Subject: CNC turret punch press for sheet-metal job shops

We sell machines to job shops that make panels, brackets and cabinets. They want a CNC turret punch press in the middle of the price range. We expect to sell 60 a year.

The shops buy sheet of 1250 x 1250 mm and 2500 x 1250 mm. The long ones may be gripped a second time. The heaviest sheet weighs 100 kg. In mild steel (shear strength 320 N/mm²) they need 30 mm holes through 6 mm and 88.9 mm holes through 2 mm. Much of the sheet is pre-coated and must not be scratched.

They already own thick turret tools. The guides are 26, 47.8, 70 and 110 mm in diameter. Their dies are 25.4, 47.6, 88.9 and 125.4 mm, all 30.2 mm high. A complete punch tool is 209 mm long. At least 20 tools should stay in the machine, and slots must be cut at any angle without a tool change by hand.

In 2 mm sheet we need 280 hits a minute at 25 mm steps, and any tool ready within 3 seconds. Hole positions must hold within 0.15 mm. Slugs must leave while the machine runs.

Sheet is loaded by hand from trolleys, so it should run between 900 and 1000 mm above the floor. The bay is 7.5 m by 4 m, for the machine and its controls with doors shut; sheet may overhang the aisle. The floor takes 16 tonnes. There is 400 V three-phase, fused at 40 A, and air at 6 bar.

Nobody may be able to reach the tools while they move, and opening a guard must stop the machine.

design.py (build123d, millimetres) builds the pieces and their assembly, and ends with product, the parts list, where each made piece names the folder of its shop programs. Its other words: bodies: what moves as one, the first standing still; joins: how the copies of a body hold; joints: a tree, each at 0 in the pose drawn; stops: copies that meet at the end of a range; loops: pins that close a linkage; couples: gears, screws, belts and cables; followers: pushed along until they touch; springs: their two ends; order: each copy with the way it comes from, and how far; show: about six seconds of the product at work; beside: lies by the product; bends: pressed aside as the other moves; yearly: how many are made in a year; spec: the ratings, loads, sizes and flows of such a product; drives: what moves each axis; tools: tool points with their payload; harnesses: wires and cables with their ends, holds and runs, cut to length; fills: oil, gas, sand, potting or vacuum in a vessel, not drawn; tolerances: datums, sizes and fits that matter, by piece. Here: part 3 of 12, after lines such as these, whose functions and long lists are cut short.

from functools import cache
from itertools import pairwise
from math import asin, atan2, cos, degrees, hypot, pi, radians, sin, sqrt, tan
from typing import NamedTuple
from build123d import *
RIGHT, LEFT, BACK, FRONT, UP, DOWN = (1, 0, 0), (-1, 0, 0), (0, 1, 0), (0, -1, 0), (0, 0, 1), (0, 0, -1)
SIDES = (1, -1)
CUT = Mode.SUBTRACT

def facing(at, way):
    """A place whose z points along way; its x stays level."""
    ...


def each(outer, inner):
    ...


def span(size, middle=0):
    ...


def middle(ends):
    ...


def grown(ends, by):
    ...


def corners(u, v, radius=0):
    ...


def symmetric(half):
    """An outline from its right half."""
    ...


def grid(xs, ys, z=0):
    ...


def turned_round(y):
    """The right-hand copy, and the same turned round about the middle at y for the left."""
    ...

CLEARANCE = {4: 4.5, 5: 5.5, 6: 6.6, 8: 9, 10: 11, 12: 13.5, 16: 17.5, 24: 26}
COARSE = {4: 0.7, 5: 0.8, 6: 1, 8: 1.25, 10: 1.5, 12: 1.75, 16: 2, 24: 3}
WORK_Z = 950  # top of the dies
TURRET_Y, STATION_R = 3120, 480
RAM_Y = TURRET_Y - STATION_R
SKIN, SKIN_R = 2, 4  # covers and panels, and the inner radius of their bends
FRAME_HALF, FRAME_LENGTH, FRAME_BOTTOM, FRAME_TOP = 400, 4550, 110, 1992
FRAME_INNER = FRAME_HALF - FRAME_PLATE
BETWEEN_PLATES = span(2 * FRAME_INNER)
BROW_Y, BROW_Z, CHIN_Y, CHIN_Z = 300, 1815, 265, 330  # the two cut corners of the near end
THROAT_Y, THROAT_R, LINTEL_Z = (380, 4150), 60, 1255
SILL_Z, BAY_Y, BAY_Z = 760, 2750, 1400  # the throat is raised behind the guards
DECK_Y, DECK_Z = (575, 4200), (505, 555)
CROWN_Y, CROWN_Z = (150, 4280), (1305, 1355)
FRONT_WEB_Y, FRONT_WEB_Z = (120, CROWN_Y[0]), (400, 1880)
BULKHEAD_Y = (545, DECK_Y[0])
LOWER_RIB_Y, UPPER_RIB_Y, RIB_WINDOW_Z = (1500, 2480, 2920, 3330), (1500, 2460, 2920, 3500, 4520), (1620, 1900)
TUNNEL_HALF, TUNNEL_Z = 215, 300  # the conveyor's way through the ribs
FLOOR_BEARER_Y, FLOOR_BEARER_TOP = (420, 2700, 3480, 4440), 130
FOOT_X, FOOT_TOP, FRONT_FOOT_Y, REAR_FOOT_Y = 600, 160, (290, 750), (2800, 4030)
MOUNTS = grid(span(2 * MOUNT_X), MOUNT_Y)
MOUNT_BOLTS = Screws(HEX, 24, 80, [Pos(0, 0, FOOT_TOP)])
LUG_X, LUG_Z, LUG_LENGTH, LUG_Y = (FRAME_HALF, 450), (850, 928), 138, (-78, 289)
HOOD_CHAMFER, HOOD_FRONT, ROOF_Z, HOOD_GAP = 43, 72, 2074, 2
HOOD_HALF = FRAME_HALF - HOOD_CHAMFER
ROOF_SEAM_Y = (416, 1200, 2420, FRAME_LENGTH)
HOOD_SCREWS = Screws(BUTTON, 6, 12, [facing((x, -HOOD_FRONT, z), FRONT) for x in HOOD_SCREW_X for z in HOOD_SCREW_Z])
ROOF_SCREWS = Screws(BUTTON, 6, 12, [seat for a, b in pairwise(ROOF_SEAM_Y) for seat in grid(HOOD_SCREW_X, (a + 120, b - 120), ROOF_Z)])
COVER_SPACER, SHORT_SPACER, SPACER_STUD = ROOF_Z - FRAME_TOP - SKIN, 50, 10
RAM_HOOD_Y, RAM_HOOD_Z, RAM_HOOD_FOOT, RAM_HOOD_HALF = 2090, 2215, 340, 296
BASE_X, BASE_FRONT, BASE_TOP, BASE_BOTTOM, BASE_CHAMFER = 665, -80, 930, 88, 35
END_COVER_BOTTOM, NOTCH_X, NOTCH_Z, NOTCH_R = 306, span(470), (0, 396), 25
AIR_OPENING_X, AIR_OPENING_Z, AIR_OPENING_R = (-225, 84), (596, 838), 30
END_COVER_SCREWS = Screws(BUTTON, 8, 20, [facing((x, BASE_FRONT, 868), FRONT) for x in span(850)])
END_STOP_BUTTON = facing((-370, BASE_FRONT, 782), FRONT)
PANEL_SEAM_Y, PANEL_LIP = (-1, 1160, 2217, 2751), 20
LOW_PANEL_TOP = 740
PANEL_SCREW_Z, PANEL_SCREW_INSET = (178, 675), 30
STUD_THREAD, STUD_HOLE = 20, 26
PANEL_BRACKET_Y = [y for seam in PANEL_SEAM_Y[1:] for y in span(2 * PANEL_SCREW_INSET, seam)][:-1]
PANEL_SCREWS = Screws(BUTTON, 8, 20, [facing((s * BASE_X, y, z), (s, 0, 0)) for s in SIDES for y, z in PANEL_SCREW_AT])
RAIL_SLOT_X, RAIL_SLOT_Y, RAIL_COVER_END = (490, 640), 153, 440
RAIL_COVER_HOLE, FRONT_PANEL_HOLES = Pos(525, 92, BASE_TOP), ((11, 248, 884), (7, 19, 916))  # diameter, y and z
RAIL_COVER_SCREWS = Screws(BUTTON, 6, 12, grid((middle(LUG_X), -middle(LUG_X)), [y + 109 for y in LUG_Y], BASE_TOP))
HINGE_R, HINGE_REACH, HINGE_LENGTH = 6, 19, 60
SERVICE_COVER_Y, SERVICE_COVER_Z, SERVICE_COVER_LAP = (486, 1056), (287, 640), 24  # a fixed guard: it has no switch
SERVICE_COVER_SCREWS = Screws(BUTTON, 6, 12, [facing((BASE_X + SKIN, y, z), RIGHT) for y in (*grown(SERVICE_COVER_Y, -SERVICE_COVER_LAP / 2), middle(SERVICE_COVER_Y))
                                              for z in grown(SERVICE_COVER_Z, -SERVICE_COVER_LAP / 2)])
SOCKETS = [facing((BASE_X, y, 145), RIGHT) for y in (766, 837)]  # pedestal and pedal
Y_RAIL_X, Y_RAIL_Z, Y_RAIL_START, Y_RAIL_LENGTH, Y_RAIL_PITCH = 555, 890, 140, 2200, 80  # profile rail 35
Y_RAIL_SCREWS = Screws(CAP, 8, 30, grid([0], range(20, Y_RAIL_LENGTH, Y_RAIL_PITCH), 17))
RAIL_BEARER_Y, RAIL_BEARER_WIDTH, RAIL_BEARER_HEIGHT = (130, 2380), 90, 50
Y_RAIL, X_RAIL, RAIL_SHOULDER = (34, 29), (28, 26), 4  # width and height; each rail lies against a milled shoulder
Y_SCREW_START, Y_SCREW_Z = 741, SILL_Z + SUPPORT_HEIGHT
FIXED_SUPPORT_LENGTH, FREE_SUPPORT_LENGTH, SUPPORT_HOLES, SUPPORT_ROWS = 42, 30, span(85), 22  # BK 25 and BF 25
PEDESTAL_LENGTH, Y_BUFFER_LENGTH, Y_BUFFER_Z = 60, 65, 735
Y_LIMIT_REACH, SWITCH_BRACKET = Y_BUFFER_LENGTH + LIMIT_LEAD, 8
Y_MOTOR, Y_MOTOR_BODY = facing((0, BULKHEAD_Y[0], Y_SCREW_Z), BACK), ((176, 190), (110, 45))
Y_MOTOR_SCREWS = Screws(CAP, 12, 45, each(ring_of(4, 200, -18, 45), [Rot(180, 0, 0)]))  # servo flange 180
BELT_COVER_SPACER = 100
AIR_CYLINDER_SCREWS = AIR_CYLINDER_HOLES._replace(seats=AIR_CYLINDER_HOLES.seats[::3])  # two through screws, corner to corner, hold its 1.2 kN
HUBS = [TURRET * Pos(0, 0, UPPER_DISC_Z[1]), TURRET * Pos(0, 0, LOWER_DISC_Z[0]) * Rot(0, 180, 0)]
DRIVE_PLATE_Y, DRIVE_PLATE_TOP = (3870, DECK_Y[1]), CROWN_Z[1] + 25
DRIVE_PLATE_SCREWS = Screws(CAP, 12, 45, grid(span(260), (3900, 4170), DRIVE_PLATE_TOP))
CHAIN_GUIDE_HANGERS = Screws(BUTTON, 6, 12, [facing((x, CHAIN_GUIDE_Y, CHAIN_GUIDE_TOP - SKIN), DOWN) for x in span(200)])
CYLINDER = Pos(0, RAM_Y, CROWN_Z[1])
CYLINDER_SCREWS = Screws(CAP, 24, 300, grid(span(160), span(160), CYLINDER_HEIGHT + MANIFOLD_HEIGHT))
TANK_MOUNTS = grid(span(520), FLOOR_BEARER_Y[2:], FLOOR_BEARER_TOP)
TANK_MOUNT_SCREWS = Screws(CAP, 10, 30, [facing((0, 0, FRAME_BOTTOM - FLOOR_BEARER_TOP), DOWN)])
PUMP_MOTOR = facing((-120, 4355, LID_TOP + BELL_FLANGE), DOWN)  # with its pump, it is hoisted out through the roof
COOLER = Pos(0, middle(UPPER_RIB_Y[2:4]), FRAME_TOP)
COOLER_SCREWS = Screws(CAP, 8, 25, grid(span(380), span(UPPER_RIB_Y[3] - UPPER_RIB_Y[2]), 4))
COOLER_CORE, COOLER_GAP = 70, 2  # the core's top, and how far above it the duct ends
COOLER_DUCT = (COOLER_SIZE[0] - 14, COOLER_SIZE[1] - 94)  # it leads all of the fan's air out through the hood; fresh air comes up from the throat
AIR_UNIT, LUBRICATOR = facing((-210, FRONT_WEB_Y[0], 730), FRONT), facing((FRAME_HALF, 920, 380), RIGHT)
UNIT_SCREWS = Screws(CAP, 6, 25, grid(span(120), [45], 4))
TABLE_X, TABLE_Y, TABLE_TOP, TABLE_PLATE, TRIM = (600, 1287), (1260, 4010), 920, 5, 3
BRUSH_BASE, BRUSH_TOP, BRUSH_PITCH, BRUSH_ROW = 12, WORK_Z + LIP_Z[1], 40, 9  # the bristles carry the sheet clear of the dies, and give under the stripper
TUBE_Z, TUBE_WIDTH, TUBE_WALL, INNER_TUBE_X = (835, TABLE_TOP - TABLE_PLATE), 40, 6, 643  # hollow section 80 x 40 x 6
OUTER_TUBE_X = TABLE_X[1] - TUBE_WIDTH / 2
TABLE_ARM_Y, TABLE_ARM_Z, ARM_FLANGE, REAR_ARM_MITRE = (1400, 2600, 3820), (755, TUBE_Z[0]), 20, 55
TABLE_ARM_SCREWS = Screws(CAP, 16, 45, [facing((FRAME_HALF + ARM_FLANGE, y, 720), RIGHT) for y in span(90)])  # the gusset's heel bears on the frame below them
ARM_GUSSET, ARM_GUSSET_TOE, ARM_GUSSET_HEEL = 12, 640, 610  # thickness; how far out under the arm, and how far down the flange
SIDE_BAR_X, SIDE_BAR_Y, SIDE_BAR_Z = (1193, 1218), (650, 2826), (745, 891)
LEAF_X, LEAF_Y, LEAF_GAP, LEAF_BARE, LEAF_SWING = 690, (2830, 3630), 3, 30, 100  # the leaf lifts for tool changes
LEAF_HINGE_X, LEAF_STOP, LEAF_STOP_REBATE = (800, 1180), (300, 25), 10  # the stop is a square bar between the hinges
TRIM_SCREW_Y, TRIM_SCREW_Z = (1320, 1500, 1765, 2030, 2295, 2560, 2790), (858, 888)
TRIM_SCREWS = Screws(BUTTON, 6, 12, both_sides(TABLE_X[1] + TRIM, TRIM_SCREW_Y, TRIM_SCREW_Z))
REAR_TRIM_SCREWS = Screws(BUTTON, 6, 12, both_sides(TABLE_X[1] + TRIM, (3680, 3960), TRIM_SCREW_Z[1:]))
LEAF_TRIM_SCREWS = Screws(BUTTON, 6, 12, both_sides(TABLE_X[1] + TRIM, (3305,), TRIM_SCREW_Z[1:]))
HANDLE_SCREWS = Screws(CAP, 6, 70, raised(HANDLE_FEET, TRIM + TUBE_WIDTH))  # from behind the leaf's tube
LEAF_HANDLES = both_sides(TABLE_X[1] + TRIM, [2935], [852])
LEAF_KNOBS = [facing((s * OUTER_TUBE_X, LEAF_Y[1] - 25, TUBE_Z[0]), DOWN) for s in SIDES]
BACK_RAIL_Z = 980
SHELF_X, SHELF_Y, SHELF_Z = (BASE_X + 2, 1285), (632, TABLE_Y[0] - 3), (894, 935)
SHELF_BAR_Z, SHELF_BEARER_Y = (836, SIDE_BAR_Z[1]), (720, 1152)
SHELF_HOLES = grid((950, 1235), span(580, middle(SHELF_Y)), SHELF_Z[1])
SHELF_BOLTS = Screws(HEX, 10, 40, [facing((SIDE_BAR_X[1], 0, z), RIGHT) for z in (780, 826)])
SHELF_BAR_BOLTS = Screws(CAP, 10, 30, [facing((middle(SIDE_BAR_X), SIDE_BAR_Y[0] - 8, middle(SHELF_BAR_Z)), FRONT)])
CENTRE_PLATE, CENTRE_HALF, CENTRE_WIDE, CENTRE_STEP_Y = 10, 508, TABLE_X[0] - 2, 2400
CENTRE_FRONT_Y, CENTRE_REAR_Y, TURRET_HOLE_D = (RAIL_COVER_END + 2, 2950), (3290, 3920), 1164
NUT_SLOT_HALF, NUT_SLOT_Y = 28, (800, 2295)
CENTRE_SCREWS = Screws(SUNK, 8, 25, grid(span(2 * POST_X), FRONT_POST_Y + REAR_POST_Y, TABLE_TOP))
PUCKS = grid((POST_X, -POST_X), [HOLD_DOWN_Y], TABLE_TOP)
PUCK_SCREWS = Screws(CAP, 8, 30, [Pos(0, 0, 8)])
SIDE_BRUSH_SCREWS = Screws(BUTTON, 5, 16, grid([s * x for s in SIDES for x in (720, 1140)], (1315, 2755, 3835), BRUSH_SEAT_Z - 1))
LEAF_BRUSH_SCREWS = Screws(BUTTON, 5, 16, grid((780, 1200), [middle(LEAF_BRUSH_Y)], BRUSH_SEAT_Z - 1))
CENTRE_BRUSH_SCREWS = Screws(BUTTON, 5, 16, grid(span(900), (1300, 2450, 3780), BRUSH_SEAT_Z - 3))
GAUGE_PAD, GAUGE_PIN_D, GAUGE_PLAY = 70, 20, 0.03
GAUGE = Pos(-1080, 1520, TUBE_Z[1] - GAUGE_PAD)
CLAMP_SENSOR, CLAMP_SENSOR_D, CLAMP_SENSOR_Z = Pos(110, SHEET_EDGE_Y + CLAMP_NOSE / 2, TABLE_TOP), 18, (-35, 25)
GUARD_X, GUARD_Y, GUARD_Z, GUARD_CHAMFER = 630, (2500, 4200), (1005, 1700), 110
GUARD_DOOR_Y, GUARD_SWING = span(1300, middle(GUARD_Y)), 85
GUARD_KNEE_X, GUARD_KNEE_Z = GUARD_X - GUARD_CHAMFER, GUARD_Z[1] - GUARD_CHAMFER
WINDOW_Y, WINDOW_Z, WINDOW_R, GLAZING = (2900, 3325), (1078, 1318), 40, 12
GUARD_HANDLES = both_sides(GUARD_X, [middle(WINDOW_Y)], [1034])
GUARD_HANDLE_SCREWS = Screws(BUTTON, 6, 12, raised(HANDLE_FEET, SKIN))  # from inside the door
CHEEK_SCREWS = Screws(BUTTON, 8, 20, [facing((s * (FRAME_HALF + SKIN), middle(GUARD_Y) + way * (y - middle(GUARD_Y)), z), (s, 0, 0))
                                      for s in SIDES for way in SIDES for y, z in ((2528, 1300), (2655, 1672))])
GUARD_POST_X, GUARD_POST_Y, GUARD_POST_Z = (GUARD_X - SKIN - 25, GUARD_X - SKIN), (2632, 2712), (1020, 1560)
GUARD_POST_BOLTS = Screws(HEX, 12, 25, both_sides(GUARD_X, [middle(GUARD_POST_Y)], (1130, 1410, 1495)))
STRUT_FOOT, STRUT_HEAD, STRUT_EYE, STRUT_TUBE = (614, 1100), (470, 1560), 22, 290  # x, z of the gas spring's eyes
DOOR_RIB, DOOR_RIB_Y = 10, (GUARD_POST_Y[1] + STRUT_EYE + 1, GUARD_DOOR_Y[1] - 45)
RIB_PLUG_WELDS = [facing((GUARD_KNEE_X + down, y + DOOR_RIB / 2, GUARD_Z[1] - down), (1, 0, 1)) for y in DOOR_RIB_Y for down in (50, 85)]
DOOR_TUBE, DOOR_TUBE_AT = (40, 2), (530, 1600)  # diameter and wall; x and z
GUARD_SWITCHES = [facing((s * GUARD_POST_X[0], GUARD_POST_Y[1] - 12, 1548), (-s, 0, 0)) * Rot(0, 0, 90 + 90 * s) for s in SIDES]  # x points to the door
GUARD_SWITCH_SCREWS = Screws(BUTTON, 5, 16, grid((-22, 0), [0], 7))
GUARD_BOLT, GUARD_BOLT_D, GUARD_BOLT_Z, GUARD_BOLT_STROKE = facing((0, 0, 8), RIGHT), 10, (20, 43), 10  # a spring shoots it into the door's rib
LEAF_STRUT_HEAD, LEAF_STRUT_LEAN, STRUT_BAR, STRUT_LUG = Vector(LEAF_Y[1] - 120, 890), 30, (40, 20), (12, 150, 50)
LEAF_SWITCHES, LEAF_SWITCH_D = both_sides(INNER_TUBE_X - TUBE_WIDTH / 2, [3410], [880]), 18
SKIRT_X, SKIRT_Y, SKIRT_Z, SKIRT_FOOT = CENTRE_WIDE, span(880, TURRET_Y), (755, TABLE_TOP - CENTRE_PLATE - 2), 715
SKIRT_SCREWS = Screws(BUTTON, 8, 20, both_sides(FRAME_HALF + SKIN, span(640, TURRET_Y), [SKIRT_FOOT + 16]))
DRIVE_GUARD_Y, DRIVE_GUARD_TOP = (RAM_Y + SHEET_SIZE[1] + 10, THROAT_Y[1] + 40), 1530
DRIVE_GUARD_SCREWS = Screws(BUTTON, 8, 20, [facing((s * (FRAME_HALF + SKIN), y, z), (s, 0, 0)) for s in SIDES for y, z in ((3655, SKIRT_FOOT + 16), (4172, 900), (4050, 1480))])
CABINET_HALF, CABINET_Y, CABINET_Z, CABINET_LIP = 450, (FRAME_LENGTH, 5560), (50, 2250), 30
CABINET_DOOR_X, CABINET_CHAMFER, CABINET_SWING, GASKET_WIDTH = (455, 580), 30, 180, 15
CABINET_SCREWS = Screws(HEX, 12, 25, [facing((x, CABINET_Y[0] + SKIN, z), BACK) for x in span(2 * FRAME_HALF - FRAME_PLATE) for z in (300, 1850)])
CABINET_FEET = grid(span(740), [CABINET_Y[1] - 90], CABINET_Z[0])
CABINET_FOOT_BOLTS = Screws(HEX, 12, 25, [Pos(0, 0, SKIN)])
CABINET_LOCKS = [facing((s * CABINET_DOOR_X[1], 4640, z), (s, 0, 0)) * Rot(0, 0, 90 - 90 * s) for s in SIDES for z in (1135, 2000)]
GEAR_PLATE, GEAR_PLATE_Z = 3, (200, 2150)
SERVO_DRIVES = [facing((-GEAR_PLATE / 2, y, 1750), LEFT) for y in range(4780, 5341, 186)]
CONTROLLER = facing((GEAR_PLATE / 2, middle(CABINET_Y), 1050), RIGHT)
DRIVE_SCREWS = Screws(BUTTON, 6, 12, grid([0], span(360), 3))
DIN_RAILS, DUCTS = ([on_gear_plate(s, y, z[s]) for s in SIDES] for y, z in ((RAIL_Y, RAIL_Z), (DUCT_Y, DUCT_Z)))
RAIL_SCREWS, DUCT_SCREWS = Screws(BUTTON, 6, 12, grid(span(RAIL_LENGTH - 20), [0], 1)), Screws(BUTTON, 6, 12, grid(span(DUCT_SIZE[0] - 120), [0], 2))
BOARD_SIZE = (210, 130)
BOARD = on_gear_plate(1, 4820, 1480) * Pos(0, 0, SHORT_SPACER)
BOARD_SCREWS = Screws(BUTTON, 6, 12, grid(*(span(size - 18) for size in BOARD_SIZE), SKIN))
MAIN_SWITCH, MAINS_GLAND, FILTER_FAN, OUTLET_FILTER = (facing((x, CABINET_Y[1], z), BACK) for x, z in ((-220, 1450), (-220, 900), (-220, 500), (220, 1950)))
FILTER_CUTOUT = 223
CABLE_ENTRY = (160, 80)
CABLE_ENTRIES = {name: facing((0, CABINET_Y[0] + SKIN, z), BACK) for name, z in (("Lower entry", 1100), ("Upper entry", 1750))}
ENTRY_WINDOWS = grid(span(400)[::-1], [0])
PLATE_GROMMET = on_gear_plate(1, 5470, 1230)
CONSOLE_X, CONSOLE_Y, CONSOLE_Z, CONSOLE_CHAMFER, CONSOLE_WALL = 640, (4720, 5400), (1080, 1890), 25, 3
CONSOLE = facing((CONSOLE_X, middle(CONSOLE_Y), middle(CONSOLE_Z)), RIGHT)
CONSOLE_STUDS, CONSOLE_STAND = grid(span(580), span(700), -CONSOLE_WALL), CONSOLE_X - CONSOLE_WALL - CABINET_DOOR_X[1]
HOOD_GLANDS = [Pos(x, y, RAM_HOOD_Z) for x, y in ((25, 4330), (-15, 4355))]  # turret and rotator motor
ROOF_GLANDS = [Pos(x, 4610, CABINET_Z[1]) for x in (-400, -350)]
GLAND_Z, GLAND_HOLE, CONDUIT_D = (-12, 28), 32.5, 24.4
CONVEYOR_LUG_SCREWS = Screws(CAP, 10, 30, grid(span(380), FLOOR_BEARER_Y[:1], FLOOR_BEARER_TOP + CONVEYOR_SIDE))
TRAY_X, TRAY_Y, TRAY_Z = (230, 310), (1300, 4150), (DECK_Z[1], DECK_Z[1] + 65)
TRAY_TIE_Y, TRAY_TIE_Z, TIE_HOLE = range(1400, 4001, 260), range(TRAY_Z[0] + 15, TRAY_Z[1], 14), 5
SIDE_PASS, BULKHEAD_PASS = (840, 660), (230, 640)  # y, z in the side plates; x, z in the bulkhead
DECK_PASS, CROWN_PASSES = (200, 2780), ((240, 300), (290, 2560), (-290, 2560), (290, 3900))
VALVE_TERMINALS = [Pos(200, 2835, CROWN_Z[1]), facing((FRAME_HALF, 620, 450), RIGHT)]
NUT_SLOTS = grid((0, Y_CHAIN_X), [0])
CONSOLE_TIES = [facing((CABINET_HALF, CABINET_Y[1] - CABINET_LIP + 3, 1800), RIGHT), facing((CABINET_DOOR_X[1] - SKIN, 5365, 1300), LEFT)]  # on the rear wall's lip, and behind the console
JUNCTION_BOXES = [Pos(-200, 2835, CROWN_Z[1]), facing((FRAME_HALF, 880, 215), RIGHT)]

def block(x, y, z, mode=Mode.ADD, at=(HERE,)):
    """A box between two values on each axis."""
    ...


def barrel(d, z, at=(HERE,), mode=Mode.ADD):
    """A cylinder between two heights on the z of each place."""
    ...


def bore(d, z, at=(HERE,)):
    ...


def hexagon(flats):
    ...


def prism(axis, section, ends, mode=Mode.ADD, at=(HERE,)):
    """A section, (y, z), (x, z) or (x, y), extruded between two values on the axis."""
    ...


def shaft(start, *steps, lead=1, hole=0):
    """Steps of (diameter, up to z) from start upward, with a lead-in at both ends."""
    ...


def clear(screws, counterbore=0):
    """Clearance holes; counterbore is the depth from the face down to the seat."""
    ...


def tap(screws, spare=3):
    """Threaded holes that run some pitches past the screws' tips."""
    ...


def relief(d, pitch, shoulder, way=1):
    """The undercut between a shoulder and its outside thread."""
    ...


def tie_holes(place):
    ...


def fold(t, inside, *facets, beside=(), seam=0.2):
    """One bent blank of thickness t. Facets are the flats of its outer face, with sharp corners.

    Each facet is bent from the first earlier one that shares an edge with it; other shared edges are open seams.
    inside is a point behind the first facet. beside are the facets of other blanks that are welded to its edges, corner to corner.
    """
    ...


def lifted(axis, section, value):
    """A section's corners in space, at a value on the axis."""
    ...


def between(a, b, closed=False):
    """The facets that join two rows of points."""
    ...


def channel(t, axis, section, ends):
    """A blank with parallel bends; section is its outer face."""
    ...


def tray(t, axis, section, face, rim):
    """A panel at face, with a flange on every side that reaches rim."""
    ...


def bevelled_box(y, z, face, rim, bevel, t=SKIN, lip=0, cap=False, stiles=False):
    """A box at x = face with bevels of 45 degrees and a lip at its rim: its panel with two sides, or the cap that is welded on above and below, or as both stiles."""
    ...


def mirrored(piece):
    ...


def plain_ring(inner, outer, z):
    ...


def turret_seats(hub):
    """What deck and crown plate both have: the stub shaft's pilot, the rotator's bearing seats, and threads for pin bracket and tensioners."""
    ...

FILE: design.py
def make_crown_plate():
    with BuildPart() as part:
        block(BETWEEN_PLATES, CROWN_Y, CROWN_Z)
        turret_seats(HUBS[0])
        bore(110, CROWN_Z, [Pos(0, RAM_Y)])  # pilot of the ram cylinder
        tap(CYLINDER_SCREWS.on([CYLINDER]), spare=4)
        prism("z", corners(span(200), (DRIVE_PLATE_Y[0] + 30, FRAME_LENGTH), 30), CROWN_Z, CUT)  # both drive shafts drop through
        prism("z", corners(span(300, PUMP_MOTOR.position.X), (DRIVE_PLATE_Y[1], FRAME_LENGTH), 30), CROWN_Z, CUT)  # the pump motor's way up
        tap(DRIVE_PLATE_SCREWS)
        tap(CHAIN_GUIDE_HANGERS.on([HUBS[0] * Pos(0, 0, BELT_COVER_SPACER + SKIN)]))
        tap(UNIT_SCREWS.on([VALVE_TERMINALS[0], JUNCTION_BOXES[0]]))
        bore(60, CROWN_Z, [Pos(at) for at in CROWN_PASSES])
    return part.part


def make_front_web():
    with BuildPart() as part:
        block(BETWEEN_PLATES, FRONT_WEB_Y, FRONT_WEB_Z)
        prism("y", corners(span(230), span(230, Y_SCREW_Z), 20), FRONT_WEB_Y, CUT)  # the Y motor comes out here
        prism("y", corners(span(400), (1450, 1750), 60), FRONT_WEB_Y, CUT)
        tap(UNIT_SCREWS.on([AIR_UNIT]))
    return part.part


def make_motor_bulkhead():
    with BuildPart() as part:
        prism("y", symmetric([(FRAME_INNER, TUNNEL_Z), (FRAME_INNER, SILL_Z), (180, SILL_Z), (100, 905)]), BULKHEAD_Y)
        bore(114.3, (0, 30), [Y_MOTOR])  # servo flange 180
        tap(Y_MOTOR_SCREWS.on([Y_MOTOR]), spare=6)
        bore(80, (0, 30), [facing((s * BULKHEAD_PASS[0], BULKHEAD_Y[0], BULKHEAD_PASS[1]), BACK) for s in SIDES])
    return part.part


def make_lower_rib():
    with BuildPart() as part:
        prism("y", symmetric([(TUNNEL_HALF, TUNNEL_Z, 30), (TUNNEL_HALF, FRAME_BOTTOM), (FRAME_INNER, FRAME_BOTTOM), (FRAME_INNER, DECK_Z[0])]), span(30))
        bore(70, span(30), [facing((x, 0, 400), BACK) for x in span(520)])
    return part.part


def make_upper_rib():
    with BuildPart() as part:
        block(BETWEEN_PLATES, span(20), (CROWN_Z[1], FRAME_TOP))
        prism("y", corners(span(480), RIB_WINDOW_Z, 60), span(20), CUT)
        tap(COOLER_SCREWS.on([Pos(0, -UPPER_RIB_Y[2], 0) * COOLER]))
    return part.part


def make_floor_bearer():
    with BuildPart() as part:
        block(BETWEEN_PLATES, span(80), (FRAME_BOTTOM, FLOOR_BEARER_TOP))
        tap(CONVEYOR_LUG_SCREWS.within(Pos(0, FLOOR_BEARER_Y[0])), spare=5)
        clear(TANK_MOUNT_SCREWS.on(TANK_MOUNTS).within(Pos(0, FLOOR_BEARER_Y[2])))
    return part.part


def foot_plate(ends):
    with BuildPart() as part:
        prism("z", [(FRAME_HALF, ends[0]), (FOOT_X, ends[0], 20), (FOOT_X, ends[1], 20), (FRAME_HALF, ends[1])], (FRAME_BOTTOM, FOOT_TOP))
        clear(MOUNT_BOLTS.on(MOUNTS))
    return part.part


def make_front_foot_plate():
    return foot_plate(FRONT_FOOT_Y)


def make_rear_foot_plate():
    return foot_plate(REAR_FOOT_Y)


def make_rail_gusset():
    top, (inner, outer) = Y_RAIL_Z - RAIL_BEARER_HEIGHT, span(RAIL_BEARER_WIDTH, Y_RAIL_X)
    with BuildPart() as part:
        prism("y", [(FRAME_HALF, 540), (FRAME_HALF + 20, 540), (outer, top - 40), (outer, top), (inner, top), (FRAME_HALF, SILL_Z)], span(20))
    return part.part


def rail_bed(rail, width, ends, depth, screws):
    with BuildPart() as part:
        prism("y", [(-width / 2, -depth), (width / 2, -depth), (width / 2, 0), (-rail[0] / 2, 0), (-rail[0] / 2, RAIL_SHOULDER), (-width / 2, RAIL_SHOULDER)], ends)
        tap(screws)
    return part.part


def make_rail_bearer():
    return rail_bed(Y_RAIL, RAIL_BEARER_WIDTH, [y - Y_RAIL_START for y in RAIL_BEARER_Y], RAIL_BEARER_HEIGHT, Y_RAIL_SCREWS)


def make_screw_pedestal():
    with BuildPart() as part:
        block(span(130), span(PEDESTAL_LENGTH), (DECK_Z[1], SILL_Z))
        bore(10, (-22, 0), grid(SUPPORT_HOLES, span(SUPPORT_ROWS), SILL_Z))  # BK 25 base
        bore(8, span(PEDESTAL_LENGTH), [facing((0, 0, Y_BUFFER_Z), BACK)])
    return part.part


def make_switch_bracket():
    with BuildPart() as part:
        prism("z", symmetric([(15, -Y_LIMIT_REACH), (15, 15, 8)]), (-SWITCH_BRACKET, 0))
        bore(12, (-SWITCH_BRACKET, 0))  # sensor M12 x 1
    return part.part


def make_table_post():
    height = TABLE_TOP - CENTRE_PLATE - SILL_Z
    with BuildPart() as part:
        barrel(50, (0, height))
        bore(8, (height - 20, height))
    return part.part


def make_panel_stud():
    with BuildPart() as part:
        prism("z", hexagon(24), (FRAME_HALF - BASE_X, -SKIN))
        shaft(FRAME_HALF - BASE_X - STUD_THREAD, (12, -SKIN - 1))
        relief(12, COARSE[12], FRAME_HALF - BASE_X, -1)
        bore(8, (-STUD_HOLE, 0))
    return part.part


def make_panel_bracket():
    """One stands on each side of a seam"""
    (low, high), face = grown(PANEL_SCREW_Z, 30), BASE_X - SKIN
    with BuildPart() as part:
        channel(8, "y", [(FRAME_HALF, low + 70), (FRAME_HALF, low), (face, low), (face, high), (FRAME_HALF, high), (FRAME_HALF, high - 70)], span(30))
        tap(PANEL_SCREWS.within(Pos(0, PANEL_BRACKET_Y[0])))
    return part.part


def make_cover_lug():
    with BuildPart() as part:
        prism("x", [(0, LUG_Z[0]), (LUG_LENGTH, LUG_Z[0]), (LUG_LENGTH, LUG_Z[1]), (4, LUG_Z[1]), (0, LUG_Z[1] - 4)], span(LUG_X[1] - LUG_X[0]))
        for screws in (END_COVER_SCREWS, RAIL_COVER_SCREWS):
            tap(screws.within(Pos(middle(LUG_X), LUG_Y[0])))
    return part.part


def make_cable_tray():
    with BuildPart() as part:
        channel(SKIN, "y", [(TRAY_X[0], TRAY_Z[1]), (TRAY_X[0], TRAY_Z[0]), (TRAY_X[1], TRAY_Z[0]), (TRAY_X[1], TRAY_Z[1])], TRAY_Y)
        bore(TIE_HOLE, TRAY_X, [facing((0, y, z), RIGHT) for y in TRAY_TIE_Y for z in TRAY_TIE_Z])
    return part.part


def make_slug_chute():
    return plain_ring(119, 127, (TUNNEL_Z - 25, DECK_Z[0]))


# ---------------------------------------------------------------- Hoods and base covers


def brow_line(x, out, top):
    """The near end's profile, out beyond the side plate's edge, up to the height top."""
    slope = atan2(FRAME_TOP - BROW_Z, BROW_Y)
    shoulder = BROW_Z + out * tan((pi / 2 - slope) / 2)
    return [(x, -out, BASE_TOP + HOOD_GAP), (x, -out, shoulder), (x, (top - shoulder) / tan(slope) - out, top), (x, ROOF_SEAM_Y[0] - 1, top)]


def end_hood(k):
    """One of its three mitred lengths."""
    steps = ((FRAME_HALF, HOOD_GAP, FRAME_TOP + HOOD_GAP), (FRAME_HALF, HOOD_FRONT - HOOD_CHAMFER, ROOF_Z - HOOD_CHAMFER), (HOOD_HALF, HOOD_FRONT, ROOF_Z))
    sections = list(zip(*(brow_line(*step) for step in symmetric(steps))))
    lengths = [between(a, b) for a, b in pairwise(sections)]
    own = lengths.pop(k)
    with BuildPart() as part:
        fold(SKIN, (0, 0, BASE_TOP), *own, beside=lengths[0] + lengths[1])
        clear(HOOD_SCREWS)
    return part.part


def make_end_hood():
    return end_hood(0)


def make_end_hood_brow():
    return end_hood(1)


def make_end_hood_top():
    return end_hood(2)


def roof_cover(k):
    section = symmetric([(FRAME_HALF, FRAME_TOP + HOOD_GAP), (FRAME_HALF, ROOF_Z - HOOD_CHAMFER), (HOOD_HALF, ROOF_Z)])
    channel(SKIN, "y", section, grown(ROOF_SEAM_Y[k:k + 2], -1.5))
    clear(ROOF_SCREWS)


def make_front_roof_cover():
    with BuildPart() as part:
        roof_cover(0)
    return part.part


def make_middle_roof_cover():
    with BuildPart() as part:
        roof_cover(1)
    return part.part


def make_rear_roof_cover():
    with BuildPart() as part:
        roof_cover(2)
        prism("z", corners(span(2 * RAM_HOOD_HALF), grown(ROOF_SEAM_Y[2:], -80), 30), span(10, ROOF_Z), CUT)  # open to the ram hood
    return part.part


def ram_hood_section():
    lean = atan2(RAM_HOOD_FOOT - RAM_HOOD_HALF, RAM_HOOD_Z - ROOF_Z)
    return symmetric([(RAM_HOOD_FOOT, ROOF_Z + SKIN * sin(lean)), (RAM_HOOD_HALF, RAM_HOOD_Z)])


def make_ram_hood():
    with BuildPart() as part:
        channel(SKIN, "y", ram_hood_section(), grown(ROOF_SEAM_Y[2:], -1.5))
        slots = each([Pos(0, COOLER.position.Y)], grid(range(-156, 157, 104), range(-240, 241, 12)))
        prism("z", corners(span(96), span(8), 3), span(10, RAM_HOOD_Z), CUT, slots)  # the cooler's air leaves here
        bore(GLAND_HOLE, span(10), HOOD_GLANDS)
    return part.part


def make_cooler_duct():
    """One of two halves that hang from the ram hood"""
    x, y = (size / 2 for size in COOLER_DUCT)
    with BuildPart() as part:
        channel(SKIN, "z", [(-x, y), (x, y), (x, SKIN - y)], (COOLER_CORE + COOLER_GAP, RAM_HOOD_Z - SKIN - FRAME_TOP))
    return part.part


def make_ram_hood_nose():
    foot_right, top_right, top_left, foot_left = lifted("y", ram_hood_section(), ROOF_SEAM_Y[2] - 1.5)
    tip_right, tip_left = ((s * RAM_HOOD_FOOT, RAM_HOOD_Y, ROOF_Z + 1.85) for s in SIDES)
    with BuildPart() as part:
        fold(SKIN, (0, ROOF_SEAM_Y[2], ROOF_Z), [tip_right, top_right, top_left, tip_left], [tip_right, top_right, foot_right], [tip_left, top_left, foot_left])
    return part.part


def end_cover_plan():
    return symmetric([(BASE_X, PANEL_SEAM_Y[0] - 2), (BASE_X, BASE_FRONT + BASE_CHAMFER, 2 * SKIN), (BASE_X - BASE_CHAMFER, BASE_FRONT, 2 * SKIN)])


def make_end_cover_top():
    with BuildPart() as part:
        prism("z", end_cover_plan(), (BASE_TOP - SKIN, BASE_TOP))
    return part.part


def make_base_end_cover():
    through = span(10, BASE_FRONT)
    with BuildPart() as part:
        channel(SKIN, "z", end_cover_plan(), (END_COVER_BOTTOM, BASE_TOP - SKIN))
        prism("y", corners(NOTCH_X, NOTCH_Z, NOTCH_R), through, CUT)
        prism("y", corners(AIR_OPENING_X, AIR_OPENING_Z, AIR_OPENING_R), through, CUT)
        bore(22.5, span(10), [END_STOP_BUTTON])
        clear(END_COVER_SCREWS)
    return part.part


def front_panel():
    near, far = grown(PANEL_SEAM_Y[:2], -1.5)
    face = lifted("x", [(near, END_COVER_BOTTOM), (CHIN_Y, BASE_BOTTOM), (far, BASE_BOTTOM), (far, BASE_TOP), (near, BASE_TOP)], BASE_X)
    flanged = face[1:] + face[:1]
    fold(SKIN, (0, near, BASE_TOP), face, *between(flanged, [(RAIL_SLOT_X[1], y, z) for _, y, z in flanged]))
    for d, y, z in FRONT_PANEL_HOLES:
        bore(d, (-SKIN, 0), [facing((BASE_X, y, z), RIGHT)])
    clear(PANEL_SCREWS)


def make_right_front_panel():
    with BuildPart() as part:
        front_panel()
        prism("x", corners(grown(SERVICE_COVER_Y, -SERVICE_COVER_LAP), grown(SERVICE_COVER_Z, -SERVICE_COVER_LAP), 10), span(10, BASE_X), CUT)
        clear(SERVICE_COVER_SCREWS)
        bore(22.5, span(10), SOCKETS)
    return part.part


def make_left_front_panel():
    with BuildPart() as part:
        front_panel()
        mirror(about=Plane.YZ, mode=Mode.REPLACE)
    return part.part

def low_panel(k):
    with BuildPart() as part:
        tray(SKIN, "x", corners(grown(PANEL_SEAM_Y[k:k + 2], -1.5), (BASE_BOTTOM, LOW_PANEL_TOP)), BASE_X, BASE_X - PANEL_LIP)
        clear(PANEL_SCREWS)
    return part.part


def make_middle_panel():
    return low_panel(1)


def make_rear_panel():
    return low_panel(2)


def make_rail_cover():
    inner, outer = FRAME_HALF + 1, RAIL_SLOT_X[1] - 1
    with BuildPart() as part:
        prism("z", [(inner, 0), (outer, 0), (outer, RAIL_SLOT_Y), (RAIL_SLOT_X[0], RAIL_SLOT_Y, 4), (RAIL_SLOT_X[0], RAIL_COVER_END), (inner, RAIL_COVER_END)], (BASE_TOP - SKIN, BASE_TOP))
        bore(11, (-SKIN, 0), [RAIL_COVER_HOLE])
        clear(RAIL_COVER_SCREWS)
    return part.part


def make_service_cover():
    with BuildPart() as part:
        prism("x", corners(SERVICE_COVER_Y, SERVICE_COVER_Z, 10), (BASE_X, BASE_X + SKIN))
        clear(SERVICE_COVER_SCREWS)
    return part.part


def make_service_cover_strip():
    """One lies behind the panel below the opening, one above it."""
    with BuildPart() as part:
        block((BASE_X - SKIN - 6, BASE_X - SKIN), SERVICE_COVER_Y, span(20))
        tap(SERVICE_COVER_SCREWS.within(Pos(0, 0, SERVICE_COVER_Z[0] + SERVICE_COVER_LAP / 2)))
    return part.part


# ---------------------------------------------------------------- Turret guards


def make_guard_cheek():
    """Right front and left rear."""
    (low, top), near, far = GUARD_Z, GUARD_Y[0], GUARD_DOOR_Y[0] - 2
    bend, relief = near + GUARD_CHAMFER, 55
    knee_near, knee_side, peak = (GUARD_KNEE_X, near, GUARD_KNEE_Z), (GUARD_X, bend, GUARD_KNEE_Z), (GUARD_KNEE_X, bend, top)
    with BuildPart() as part:
        fold(SKIN, (FRAME_HALF, far, low),
             [(GUARD_KNEE_X, near, LINTEL_Z), (GUARD_KNEE_X + relief, near + relief, low), (GUARD_X, bend, low), knee_side, knee_near],
             [(FRAME_HALF, near, LINTEL_Z), (GUARD_KNEE_X, near, LINTEL_Z), knee_near, (FRAME_HALF, near, GUARD_KNEE_Z)],
             [(GUARD_X, bend, low), (GUARD_X, far, low), (GUARD_X, far, GUARD_KNEE_Z), knee_side],
             [knee_near, knee_side, peak],
             [(FRAME_HALF, near, GUARD_KNEE_Z), knee_near, peak, (FRAME_HALF, bend, top)],
             [knee_side, (GUARD_X, far, GUARD_KNEE_Z), (GUARD_KNEE_X, far, top), peak],
             [(FRAME_HALF, bend, top), peak, (GUARD_KNEE_X, far, top), (FRAME_HALF, far, top)],
             lifted("x", corners((near, near + 45), (LINTEL_Z, GUARD_KNEE_Z)), FRAME_HALF),
             lifted("x", corners((bend, far), (top - 45, top)), FRAME_HALF))
        clear(CHEEK_SCREWS)
        clear(GUARD_POST_BOLTS)
    return part.part


def make_mirrored_guard_cheek():
    return mirrored(make_guard_cheek())


def make_right_guard_door():
    section = [(FRAME_HALF + HINGE_R, GUARD_Z[1]), (GUARD_KNEE_X, GUARD_Z[1]), (GUARD_X, GUARD_KNEE_Z), (GUARD_X, GUARD_Z[0]), (GUARD_X - PANEL_LIP, GUARD_Z[0])]
    with BuildPart() as part:
        channel(SKIN, "y", section, GUARD_DOOR_Y)
        prism("x", corners(WINDOW_Y, WINDOW_Z, WINDOW_R), span(10, GUARD_X), CUT)
        clear(GUARD_HANDLE_SCREWS.on(GUARD_HANDLES))
        bore(7, span(10), RIB_PLUG_WELDS)
    return part.part


def make_left_guard_door():
    return mirrored(make_right_guard_door())


def make_door_rib():
    """It lies against the door's top and bevel."""
    top, side, knee = GUARD_Z[1] - SKIN, GUARD_X - SKIN - 1, GUARD_KNEE_X - SKIN * tan(pi / 8)
    with BuildPart() as part:
        prism("y", [(440, top), (knee, top, 20), (side, top + knee - side, 20), (side, 1535), (440, 1535, 20)], span(DOOR_RIB))
        bore(8, span(DOOR_RIB), [facing((STRUT_HEAD[0], 0, STRUT_HEAD[1]), BACK)])
        bore(GUARD_BOLT_D + 1, (0, 50), [Pos(0, -DOOR_RIB_Y[0] - DOOR_RIB / 2) * GUARD_SWITCHES[0] * GUARD_BOLT])
    return part.part


def make_door_tube():
    """It takes the gas spring's lift from the near rib to the far one."""
    d, wall = DOOR_TUBE
    return plain_ring(d - 2 * wall, d, (DOOR_RIB_Y[0] + DOOR_RIB, DOOR_RIB_Y[1]))


def make_guard_post():
    with BuildPart() as part:
        block(GUARD_POST_X, GUARD_POST_Y, GUARD_POST_Z)
        tap(GUARD_POST_BOLTS, spare=5)
        tap(GUARD_SWITCH_SCREWS.on(each(turned_round(middle(GUARD_POST_Y)), GUARD_SWITCHES)))
        bore(8, (-16, 0), [facing((STRUT_FOOT[0], y, STRUT_FOOT[1]), way) for y, way in zip(GUARD_POST_Y, (FRONT, BACK))])
    return part.part


def make_right_drive_guard():
    """It lies on the side plate, round the rear table arm; its wing shuts the turret guard's rear end."""
    (near, far), sill, flange = DRIVE_GUARD_Y, TUBE_Z[1], corners(span(146, TABLE_ARM_Y[2]), (SKIRT_FOOT, TABLE_ARM_Z[1] + 7))
    plate = [(near, DRIVE_GUARD_TOP), (near, sill), (near + 20, sill), (near + 20, SKIRT_Z[1]), (SKIRT_Y[1] + 2, SKIRT_Z[1]), (SKIRT_Y[1] + 2, SKIRT_FOOT), flange[0], *flange[:0:-1],
             (far, SKIRT_FOOT), (far, LINTEL_Z - 5), (THROAT_Y[1] + 2, LINTEL_Z - 5), (THROAT_Y[1] + 2, DRIVE_GUARD_TOP)]
    wing = [(FRAME_HALF, sill), (SKIRT_X, sill), (SKIRT_X, GUARD_Z[0] + 10), (GUARD_X - 6, GUARD_Z[0] + 10), (GUARD_X - 6, DRIVE_GUARD_TOP), (FRAME_HALF, DRIVE_GUARD_TOP)]
    with BuildPart() as part:
        fold(SKIN, (GUARD_X, far, sill), lifted("x", plate, FRAME_HALF), lifted("y", wing, near))
        clear(DRIVE_GUARD_SCREWS)
    return part.part


def make_left_drive_guard():
    return mirrored(make_right_drive_guard())


def make_turret_skirt():
    """A pan round the lower turret, where it stands out of the throat."""
    floor, rim = (lifted("z", corners((FRAME_HALF + SKIN, SKIRT_X), SKIRT_Y), z) for z in SKIRT_Z)
    with BuildPart() as part:
        fold(SKIN, rim[0], floor, *between(floor, rim), lifted("x", corners(SKIRT_Y, (SKIRT_FOOT, SKIRT_Z[0])), FRAME_HALF + SKIN))
        clear(SKIRT_SCREWS)
    return part.part


def window_outline(by):
    return corners(span(WINDOW_Y[1] - WINDOW_Y[0] + 2 * by), span(WINDOW_Z[1] - WINDOW_Z[0] + 2 * by), WINDOW_R + by)


def make_guard_window():
    with BuildPart() as part:
        prism("z", window_outline(-5), span(6, -SKIN / 2))
    return part.part


# ---------------------------------------------------------------- Tables


def hollow_section(axis, u, v, wall, ends):
    prism(axis, corners(u, v, 2 * wall), ends)
    prism(axis, corners(grown(u, -wall), grown(v, -wall), wall), ends, CUT)


def make_table_arm_flange():
    with BuildPart() as part:
        prism("x", corners(span(140), (560, TABLE_ARM_Z[1] + 4), 10), (FRAME_HALF, FRAME_HALF + ARM_FLANGE))
        clear(TABLE_ARM_SCREWS)
    return part.part


def make_table_gusset():
    root, top = FRAME_HALF + ARM_FLANGE, TABLE_ARM_Z[0]
    with BuildPart() as part:
        prism("y", [(root, ARM_GUSSET_HEEL), (root + 25, ARM_GUSSET_HEEL), (ARM_GUSSET_TOE, top - 12), (ARM_GUSSET_TOE, top), (root, top)], span(ARM_GUSSET))
    return part.part


def make_table_arm():
    with BuildPart() as part:
        hollow_section("x", span(60), TABLE_ARM_Z, TUBE_WALL, (FRAME_HALF + ARM_FLANGE, SIDE_BAR_X[0]))
    return part.part


def make_rear_table_arm():
    """Its mitred end lies under the short table tube."""
    (low, top), end = TABLE_ARM_Z, TABLE_X[1]
    with BuildPart() as part:
        hollow_section("x", span(60), TABLE_ARM_Z, TUBE_WALL, (FRAME_HALF + ARM_FLANGE, end))
        prism("y", [(end, top), (end, low), (end - (top - low) * tan(radians(REAR_ARM_MITRE)), low)], span(60), CUT)
    return part.part


def table_tube(x, ends):
    hollow_section("y", span(TUBE_WIDTH, x), TUBE_Z, TUBE_WALL, ends)


def make_inner_table_tube():
    with BuildPart() as part:
        table_tube(0, TABLE_Y)
        bore(LEAF_SWITCH_D, (0, TUBE_WIDTH), [Pos(-INNER_TUBE_X, 0) * LEAF_SWITCHES[0]])  # M18 x 1
    return part.part


def make_short_table_tube():
    with BuildPart() as part:
        table_tube(0, (LEAF_Y[1] + LEAF_GAP, TABLE_Y[1]))
        bore(6, span(TUBE_WIDTH), [facing((0, seat.position.Y, seat.position.Z), RIGHT) for seat in REAR_TRIM_SCREWS.seats[:2]])
    return part.part


def make_outer_table_tube():
    with BuildPart() as part:
        table_tube(0, (TABLE_Y[0], LEAF_Y[0] - LEAF_GAP))
        bore(6, span(TUBE_WIDTH), [facing((0, y, z), RIGHT) for y in TRIM_SCREW_Y for z in TRIM_SCREW_Z])
    return part.part


def make_leaf_tube():
    fixings = ((6, LEAF_TRIM_SCREWS.seats[:1]), (CLEARANCE[6], HANDLE_SCREWS.on(LEAF_HANDLES[:1]).seats))
    with BuildPart() as part:
        table_tube(0, grown(LEAF_Y, -LEAF_GAP))
        for d, seats in fixings:
            bore(d, span(TUBE_WIDTH), [facing((0, seat.position.Y, seat.position.Z), RIGHT) for seat in seats])
        bore(8, (-TUBE_WALL - 1, 0), [Pos(-OUTER_TUBE_X, 0, 0) * LEAF_KNOBS[0]])
    return part.part


def make_side_bar():
    with BuildPart() as part:
        block(span(SIDE_BAR_X[1] - SIDE_BAR_X[0]), SIDE_BAR_Y, SIDE_BAR_Z)
        block(span(SIDE_BAR_X[1] - SIDE_BAR_X[0]), (TABLE_Y[0], SIDE_BAR_Y[1]), (SIDE_BAR_Z[1], TUBE_Z[1]))  # it carries the table plate's outer side
        clear(SHELF_BOLTS.on(grid([-middle(SIDE_BAR_X)], SHELF_BEARER_Y)))
        tap(SHELF_BAR_BOLTS.within(Pos(middle(SIDE_BAR_X), 0)))
    return part.part


def make_table_plate():
    (inner, outer), (near, far), bay = TABLE_X, TABLE_Y, grown(LEAF_Y, LEAF_GAP)
    with BuildPart() as part:
        prism("z", [(inner, near), (outer, near), (outer, bay[0]), (LEAF_X - 4, bay[0]), (LEAF_X - 4, bay[1]), (outer, bay[1]), (outer, far), (inner, far)], (TUBE_Z[1], TABLE_TOP))
        tap(SIDE_BRUSH_SCREWS)
        bore(24, (TUBE_Z[1], TABLE_TOP), [Pos(-GAUGE.position.X, GAUGE.position.Y)])
    return part.part


def make_leaf_plate():
    with BuildPart() as part:
        block((LEAF_X, TABLE_X[1]), grown(LEAF_Y, -LEAF_GAP), (TUBE_Z[1], TABLE_TOP))
        tap(LEAF_BRUSH_SCREWS)
    return part.part


def make_leaf_ledge():
    with BuildPart() as part:
        block(span(400), span(60), (-10, 0))
    return part.part


def make_strut_bar():
    """It hangs from the inner table tube; origin at the gas spring's foot."""
    with BuildPart() as part:
        block(*map(span, STRUT_BAR), (-20, 490))
        bore(8, span(STRUT_BAR[0]), [facing((0, 0, 0), RIGHT)])
    return part.part


def make_strut_lug():
    """Its origin is at the gas spring's head."""
    thickness, length, height = STRUT_LUG
    with BuildPart() as part:
        block(span(thickness), (height / 2 - length, height / 2), span(height))
        bore(8, span(thickness), [facing((0, 0, 0), RIGHT)])
    return part.part


def make_leaf_stop():
    """The open leaf leans on its upper edge; origin on the hinge's axis."""
    (length, side), lean = LEAF_STOP, radians(LEAF_SWING - 90)
    front = round((side - HINGE_R) * tan(lean) - HINGE_R / cos(lean), 2)
    with BuildPart() as part:
        block(span(length), (front, front + side), (-HINGE_R, side - HINGE_R))
        block(span(length), (front, LEAF_GAP), (-HINGE_R, LEAF_STOP_REBATE - HINGE_R), CUT)
    return part.part


def trim(section, *patterns):
    with BuildPart() as part:
        prism("x", section, span(TRIM))
        for screws in patterns:
            clear(screws.within(Pos(TABLE_X[1] + TRIM / 2, 0)))
    return part.part


def make_front_trim():
    return trim(corners((TABLE_Y[0], LEAF_Y[0] - LEAF_GAP), (TUBE_Z[0], TABLE_TOP)), TRIM_SCREWS)


def make_leaf_trim():
    return trim(corners(grown(LEAF_Y, -LEAF_GAP), (TUBE_Z[0], TABLE_TOP)), LEAF_TRIM_SCREWS, HANDLE_SCREWS.on(LEAF_HANDLES))


def make_rear_trim():
    near, far = LEAF_Y[1] + LEAF_GAP, TABLE_Y[1]
    return trim([(near, TUBE_Z[0]), (far, TUBE_Z[0]), (far, BACK_RAIL_Z), (far - 30, BACK_RAIL_Z), (far - 90, TABLE_TOP), (near, TABLE_TOP)], REAR_TRIM_SCREWS)


def make_back_rail():
    with BuildPart() as part:
        channel(TRIM, "x", [(0, TUBE_Z[0]), (0, BACK_RAIL_Z), (30, BACK_RAIL_Z)], span(TABLE_X[1] - TABLE_X[0] + 2 * TRIM))
    return part.part


def make_shelf():
    with BuildPart() as part:
        tray(SKIN, "z", corners(SHELF_X, SHELF_Y), SHELF_Z[1], SHELF_Z[0])
        bore(9, (-SKIN, 0), SHELF_HOLES)
    return part.part


def make_shelf_bearer():
    inner, outer, top = SHELF_X[0] + 10, SIDE_BAR_X[0], SHELF_Z[1] - SKIN
    with BuildPart() as part:
        prism("y", [(inner, top), (inner, top - 40), (outer - 35, 845, 10), (outer - 35, 775), (outer - 20, 762), (outer, 762), (outer, top)], span(20))
        tap(SHELF_BOLTS)
    return part.part


def make_shelf_bar():
    with BuildPart() as part:
        block((SHELF_X[0], SIDE_BAR_X[1]), (SIDE_BAR_Y[0] - 8, SIDE_BAR_Y[0]), SHELF_BAR_Z)
        clear(SHELF_BAR_BOLTS)
    return part.part


def front_centre_outline(start):
    return symmetric([(CENTRE_HALF, start), (CENTRE_HALF, CENTRE_STEP_Y), (CENTRE_WIDE, CENTRE_STEP_Y), (CENTRE_WIDE, CENTRE_FRONT_Y[1])])


def centre_openings():
    """Room for the lower turret and the ways of the Y nut bracket and the chain hanger."""
    through = (SILL_Z, BRUSH_TOP)
    bore(TURRET_HOLE_D, through, [Pos(0, TURRET_Y)])
    prism("z", corners(span(2 * NUT_SLOT_HALF), NUT_SLOT_Y, 8), through, CUT, NUT_SLOTS)


def centre_plate(section):
    with BuildPart() as part:
        prism("z", section, (TABLE_TOP - CENTRE_PLATE, TABLE_TOP))
        centre_openings()
        clear(CENTRE_SCREWS)
        clear(PUCK_SCREWS.on(PUCKS))
        tap(CENTRE_BRUSH_SCREWS)
        bore(CLAMP_SENSOR_D, (-CENTRE_PLATE, 0), [CLAMP_SENSOR])  # M18 x 1
    return part.part


def make_front_centre_plate():
    return centre_plate(front_centre_outline(CENTRE_FRONT_Y[0]))


def make_rear_centre_plate():
    return centre_plate(corners(span(2 * CENTRE_WIDE), CENTRE_REAR_Y))


def make_hold_down_puck():
    with BuildPart() as part:
        shaft(0, (60, WORK_Z - TABLE_TOP), lead=2)
        clear(PUCK_SCREWS, counterbore=WORK_Z - TABLE_TOP)
    return part.part


def make_gauge_pad():
    with BuildPart() as part:
        block(span(70), span(70), (0, GAUGE_PAD))
        bore(GAUGE_PIN_D, (0, GAUGE_PAD))  # it guides the raised pin over 37
        tap(AIR_CYLINDER_SCREWS)
    return part.part


def make_gauge_pin():
    with BuildPart() as part:
        shaft(0, (GAUGE_PIN_D - GAUGE_PLAY, GAUGE_PAD + 23))
        bore(12, (0, 27))  # rod thread M12 x 1.25
    return part.part


# ---------------------------------------------------------------- Cabinet, console and pedestal


def cabinet_wall(y, inward):
    channel(SKIN, "z", symmetric([(CABINET_HALF, y + inward * CABINET_LIP), (CABINET_HALF, y)]), CABINET_Z)


def cable_entry(by):
    return corners(*(span(size + 2 * by) for size in CABLE_ENTRY), 10 + by)


def make_cabinet_front_wall():
    with BuildPart() as part:
        cabinet_wall(CABINET_Y[0], 1)
        clear(CABINET_SCREWS)
        prism("z", cable_entry(0), span(10), CUT, each(CABLE_ENTRIES.values(), ENTRY_WINDOWS))
    return part.part


def make_cabinet_rear_wall():
    with BuildPart() as part:
        cabinet_wall(CABINET_Y[1], -1)
        bore(22.5, span(10), [MAIN_SWITCH])
        bore(GLAND_HOLE, span(10), [MAINS_GLAND])
        tie_holes(CONSOLE_TIES[0])
        prism("z", corners(span(FILTER_CUTOUT), span(FILTER_CUTOUT), 2), span(10), CUT, [FILTER_FAN, OUTLET_FILTER])
    return part.part


def cabinet_deck(z, inward):
    channel(SKIN, "y", symmetric([(CABINET_HALF, z + inward * CABINET_LIP), (CABINET_HALF, z)]), grown(CABINET_Y, -SKIN))
    block(span(2 * (SKIN + SKIN_R + 1)), span(2 * CABINET_LIP), CABINET_Z, CUT, grid(span(2 * CABINET_HALF), CABINET_Y))


def make_cabinet_roof():
    with BuildPart() as part:
        cabinet_deck(CABINET_Z[1], -1)
        bore(GLAND_HOLE, span(10), ROOF_GLANDS)
    return part.part


def make_cabinet_floor():
    with BuildPart() as part:
        cabinet_deck(CABINET_Z[0], 1)
        clear(CABINET_FOOT_BOLTS.on(CABINET_FEET))
    return part.part


def make_gear_plate():
    near, far = grown(CABINET_Y, -SKIN)
    with BuildPart() as part:
        channel(GEAR_PLATE, "z", [(35, near), (-GEAR_PLATE / 2, near), (-GEAR_PLATE / 2, far), (35, far)], GEAR_PLATE_Z)
        for screws in (DRIVE_SCREWS.on([*SERVO_DRIVES, CONTROLLER]), RAIL_SCREWS.on(DIN_RAILS), DUCT_SCREWS.on(DUCTS), BOARD_SCREWS.on([BOARD * Pos(0, 0, -SHORT_SPACER)])):
            tap(screws)
        bore(40, span(10), [PLATE_GROMMET])
    return part.part


def make_interface_board():
    """It gathers the field cables and the stop loop: 20 inputs and 14 outputs at 24 V, on shift registers that the controller reads and writes."""
    with BuildPart() as part:
        block(*map(span, BOARD_SIZE), (0, SKIN))
        clear(BOARD_SCREWS)
    return part.part


def cabinet_door(side):
    bevelled_box(CABINET_Y, CABINET_Z, side * CABINET_DOOR_X[1], side * CABINET_DOOR_X[0], CABINET_CHAMFER, lip=GASKET_WIDTH, stiles=True)
    bore(22.5, span(10), CABINET_LOCKS)


def make_right_cabinet_door():
    depth = (CABINET_DOOR_X[1] - CONSOLE_X - 5, 0)
    with BuildPart() as part:
        cabinet_door(1)
        prism("z", corners(span(480), span(600), 20), depth, CUT, [CONSOLE])
        bore(CLEARANCE[6], depth, each([CONSOLE], CONSOLE_STUDS))
        tie_holes(CONSOLE_TIES[1])
    return part.part


def make_left_cabinet_door():
    with BuildPart() as part:
        cabinet_door(-1)
    return part.part


def make_cabinet_door_cap():
    with BuildPart() as part:
        bevelled_box(CABINET_Y, CABINET_Z, *CABINET_DOOR_X[::-1], CABINET_CHAMFER, lip=GASKET_WIDTH, cap=True, stiles=True)
    return part.part


def make_console_cap():
    with BuildPart() as part:
        bevelled_box(CONSOLE_Y, CONSOLE_Z, CONSOLE_X, CABINET_DOOR_X[1], CONSOLE_CHAMFER, CONSOLE_WALL, cap=True)
    return part.part
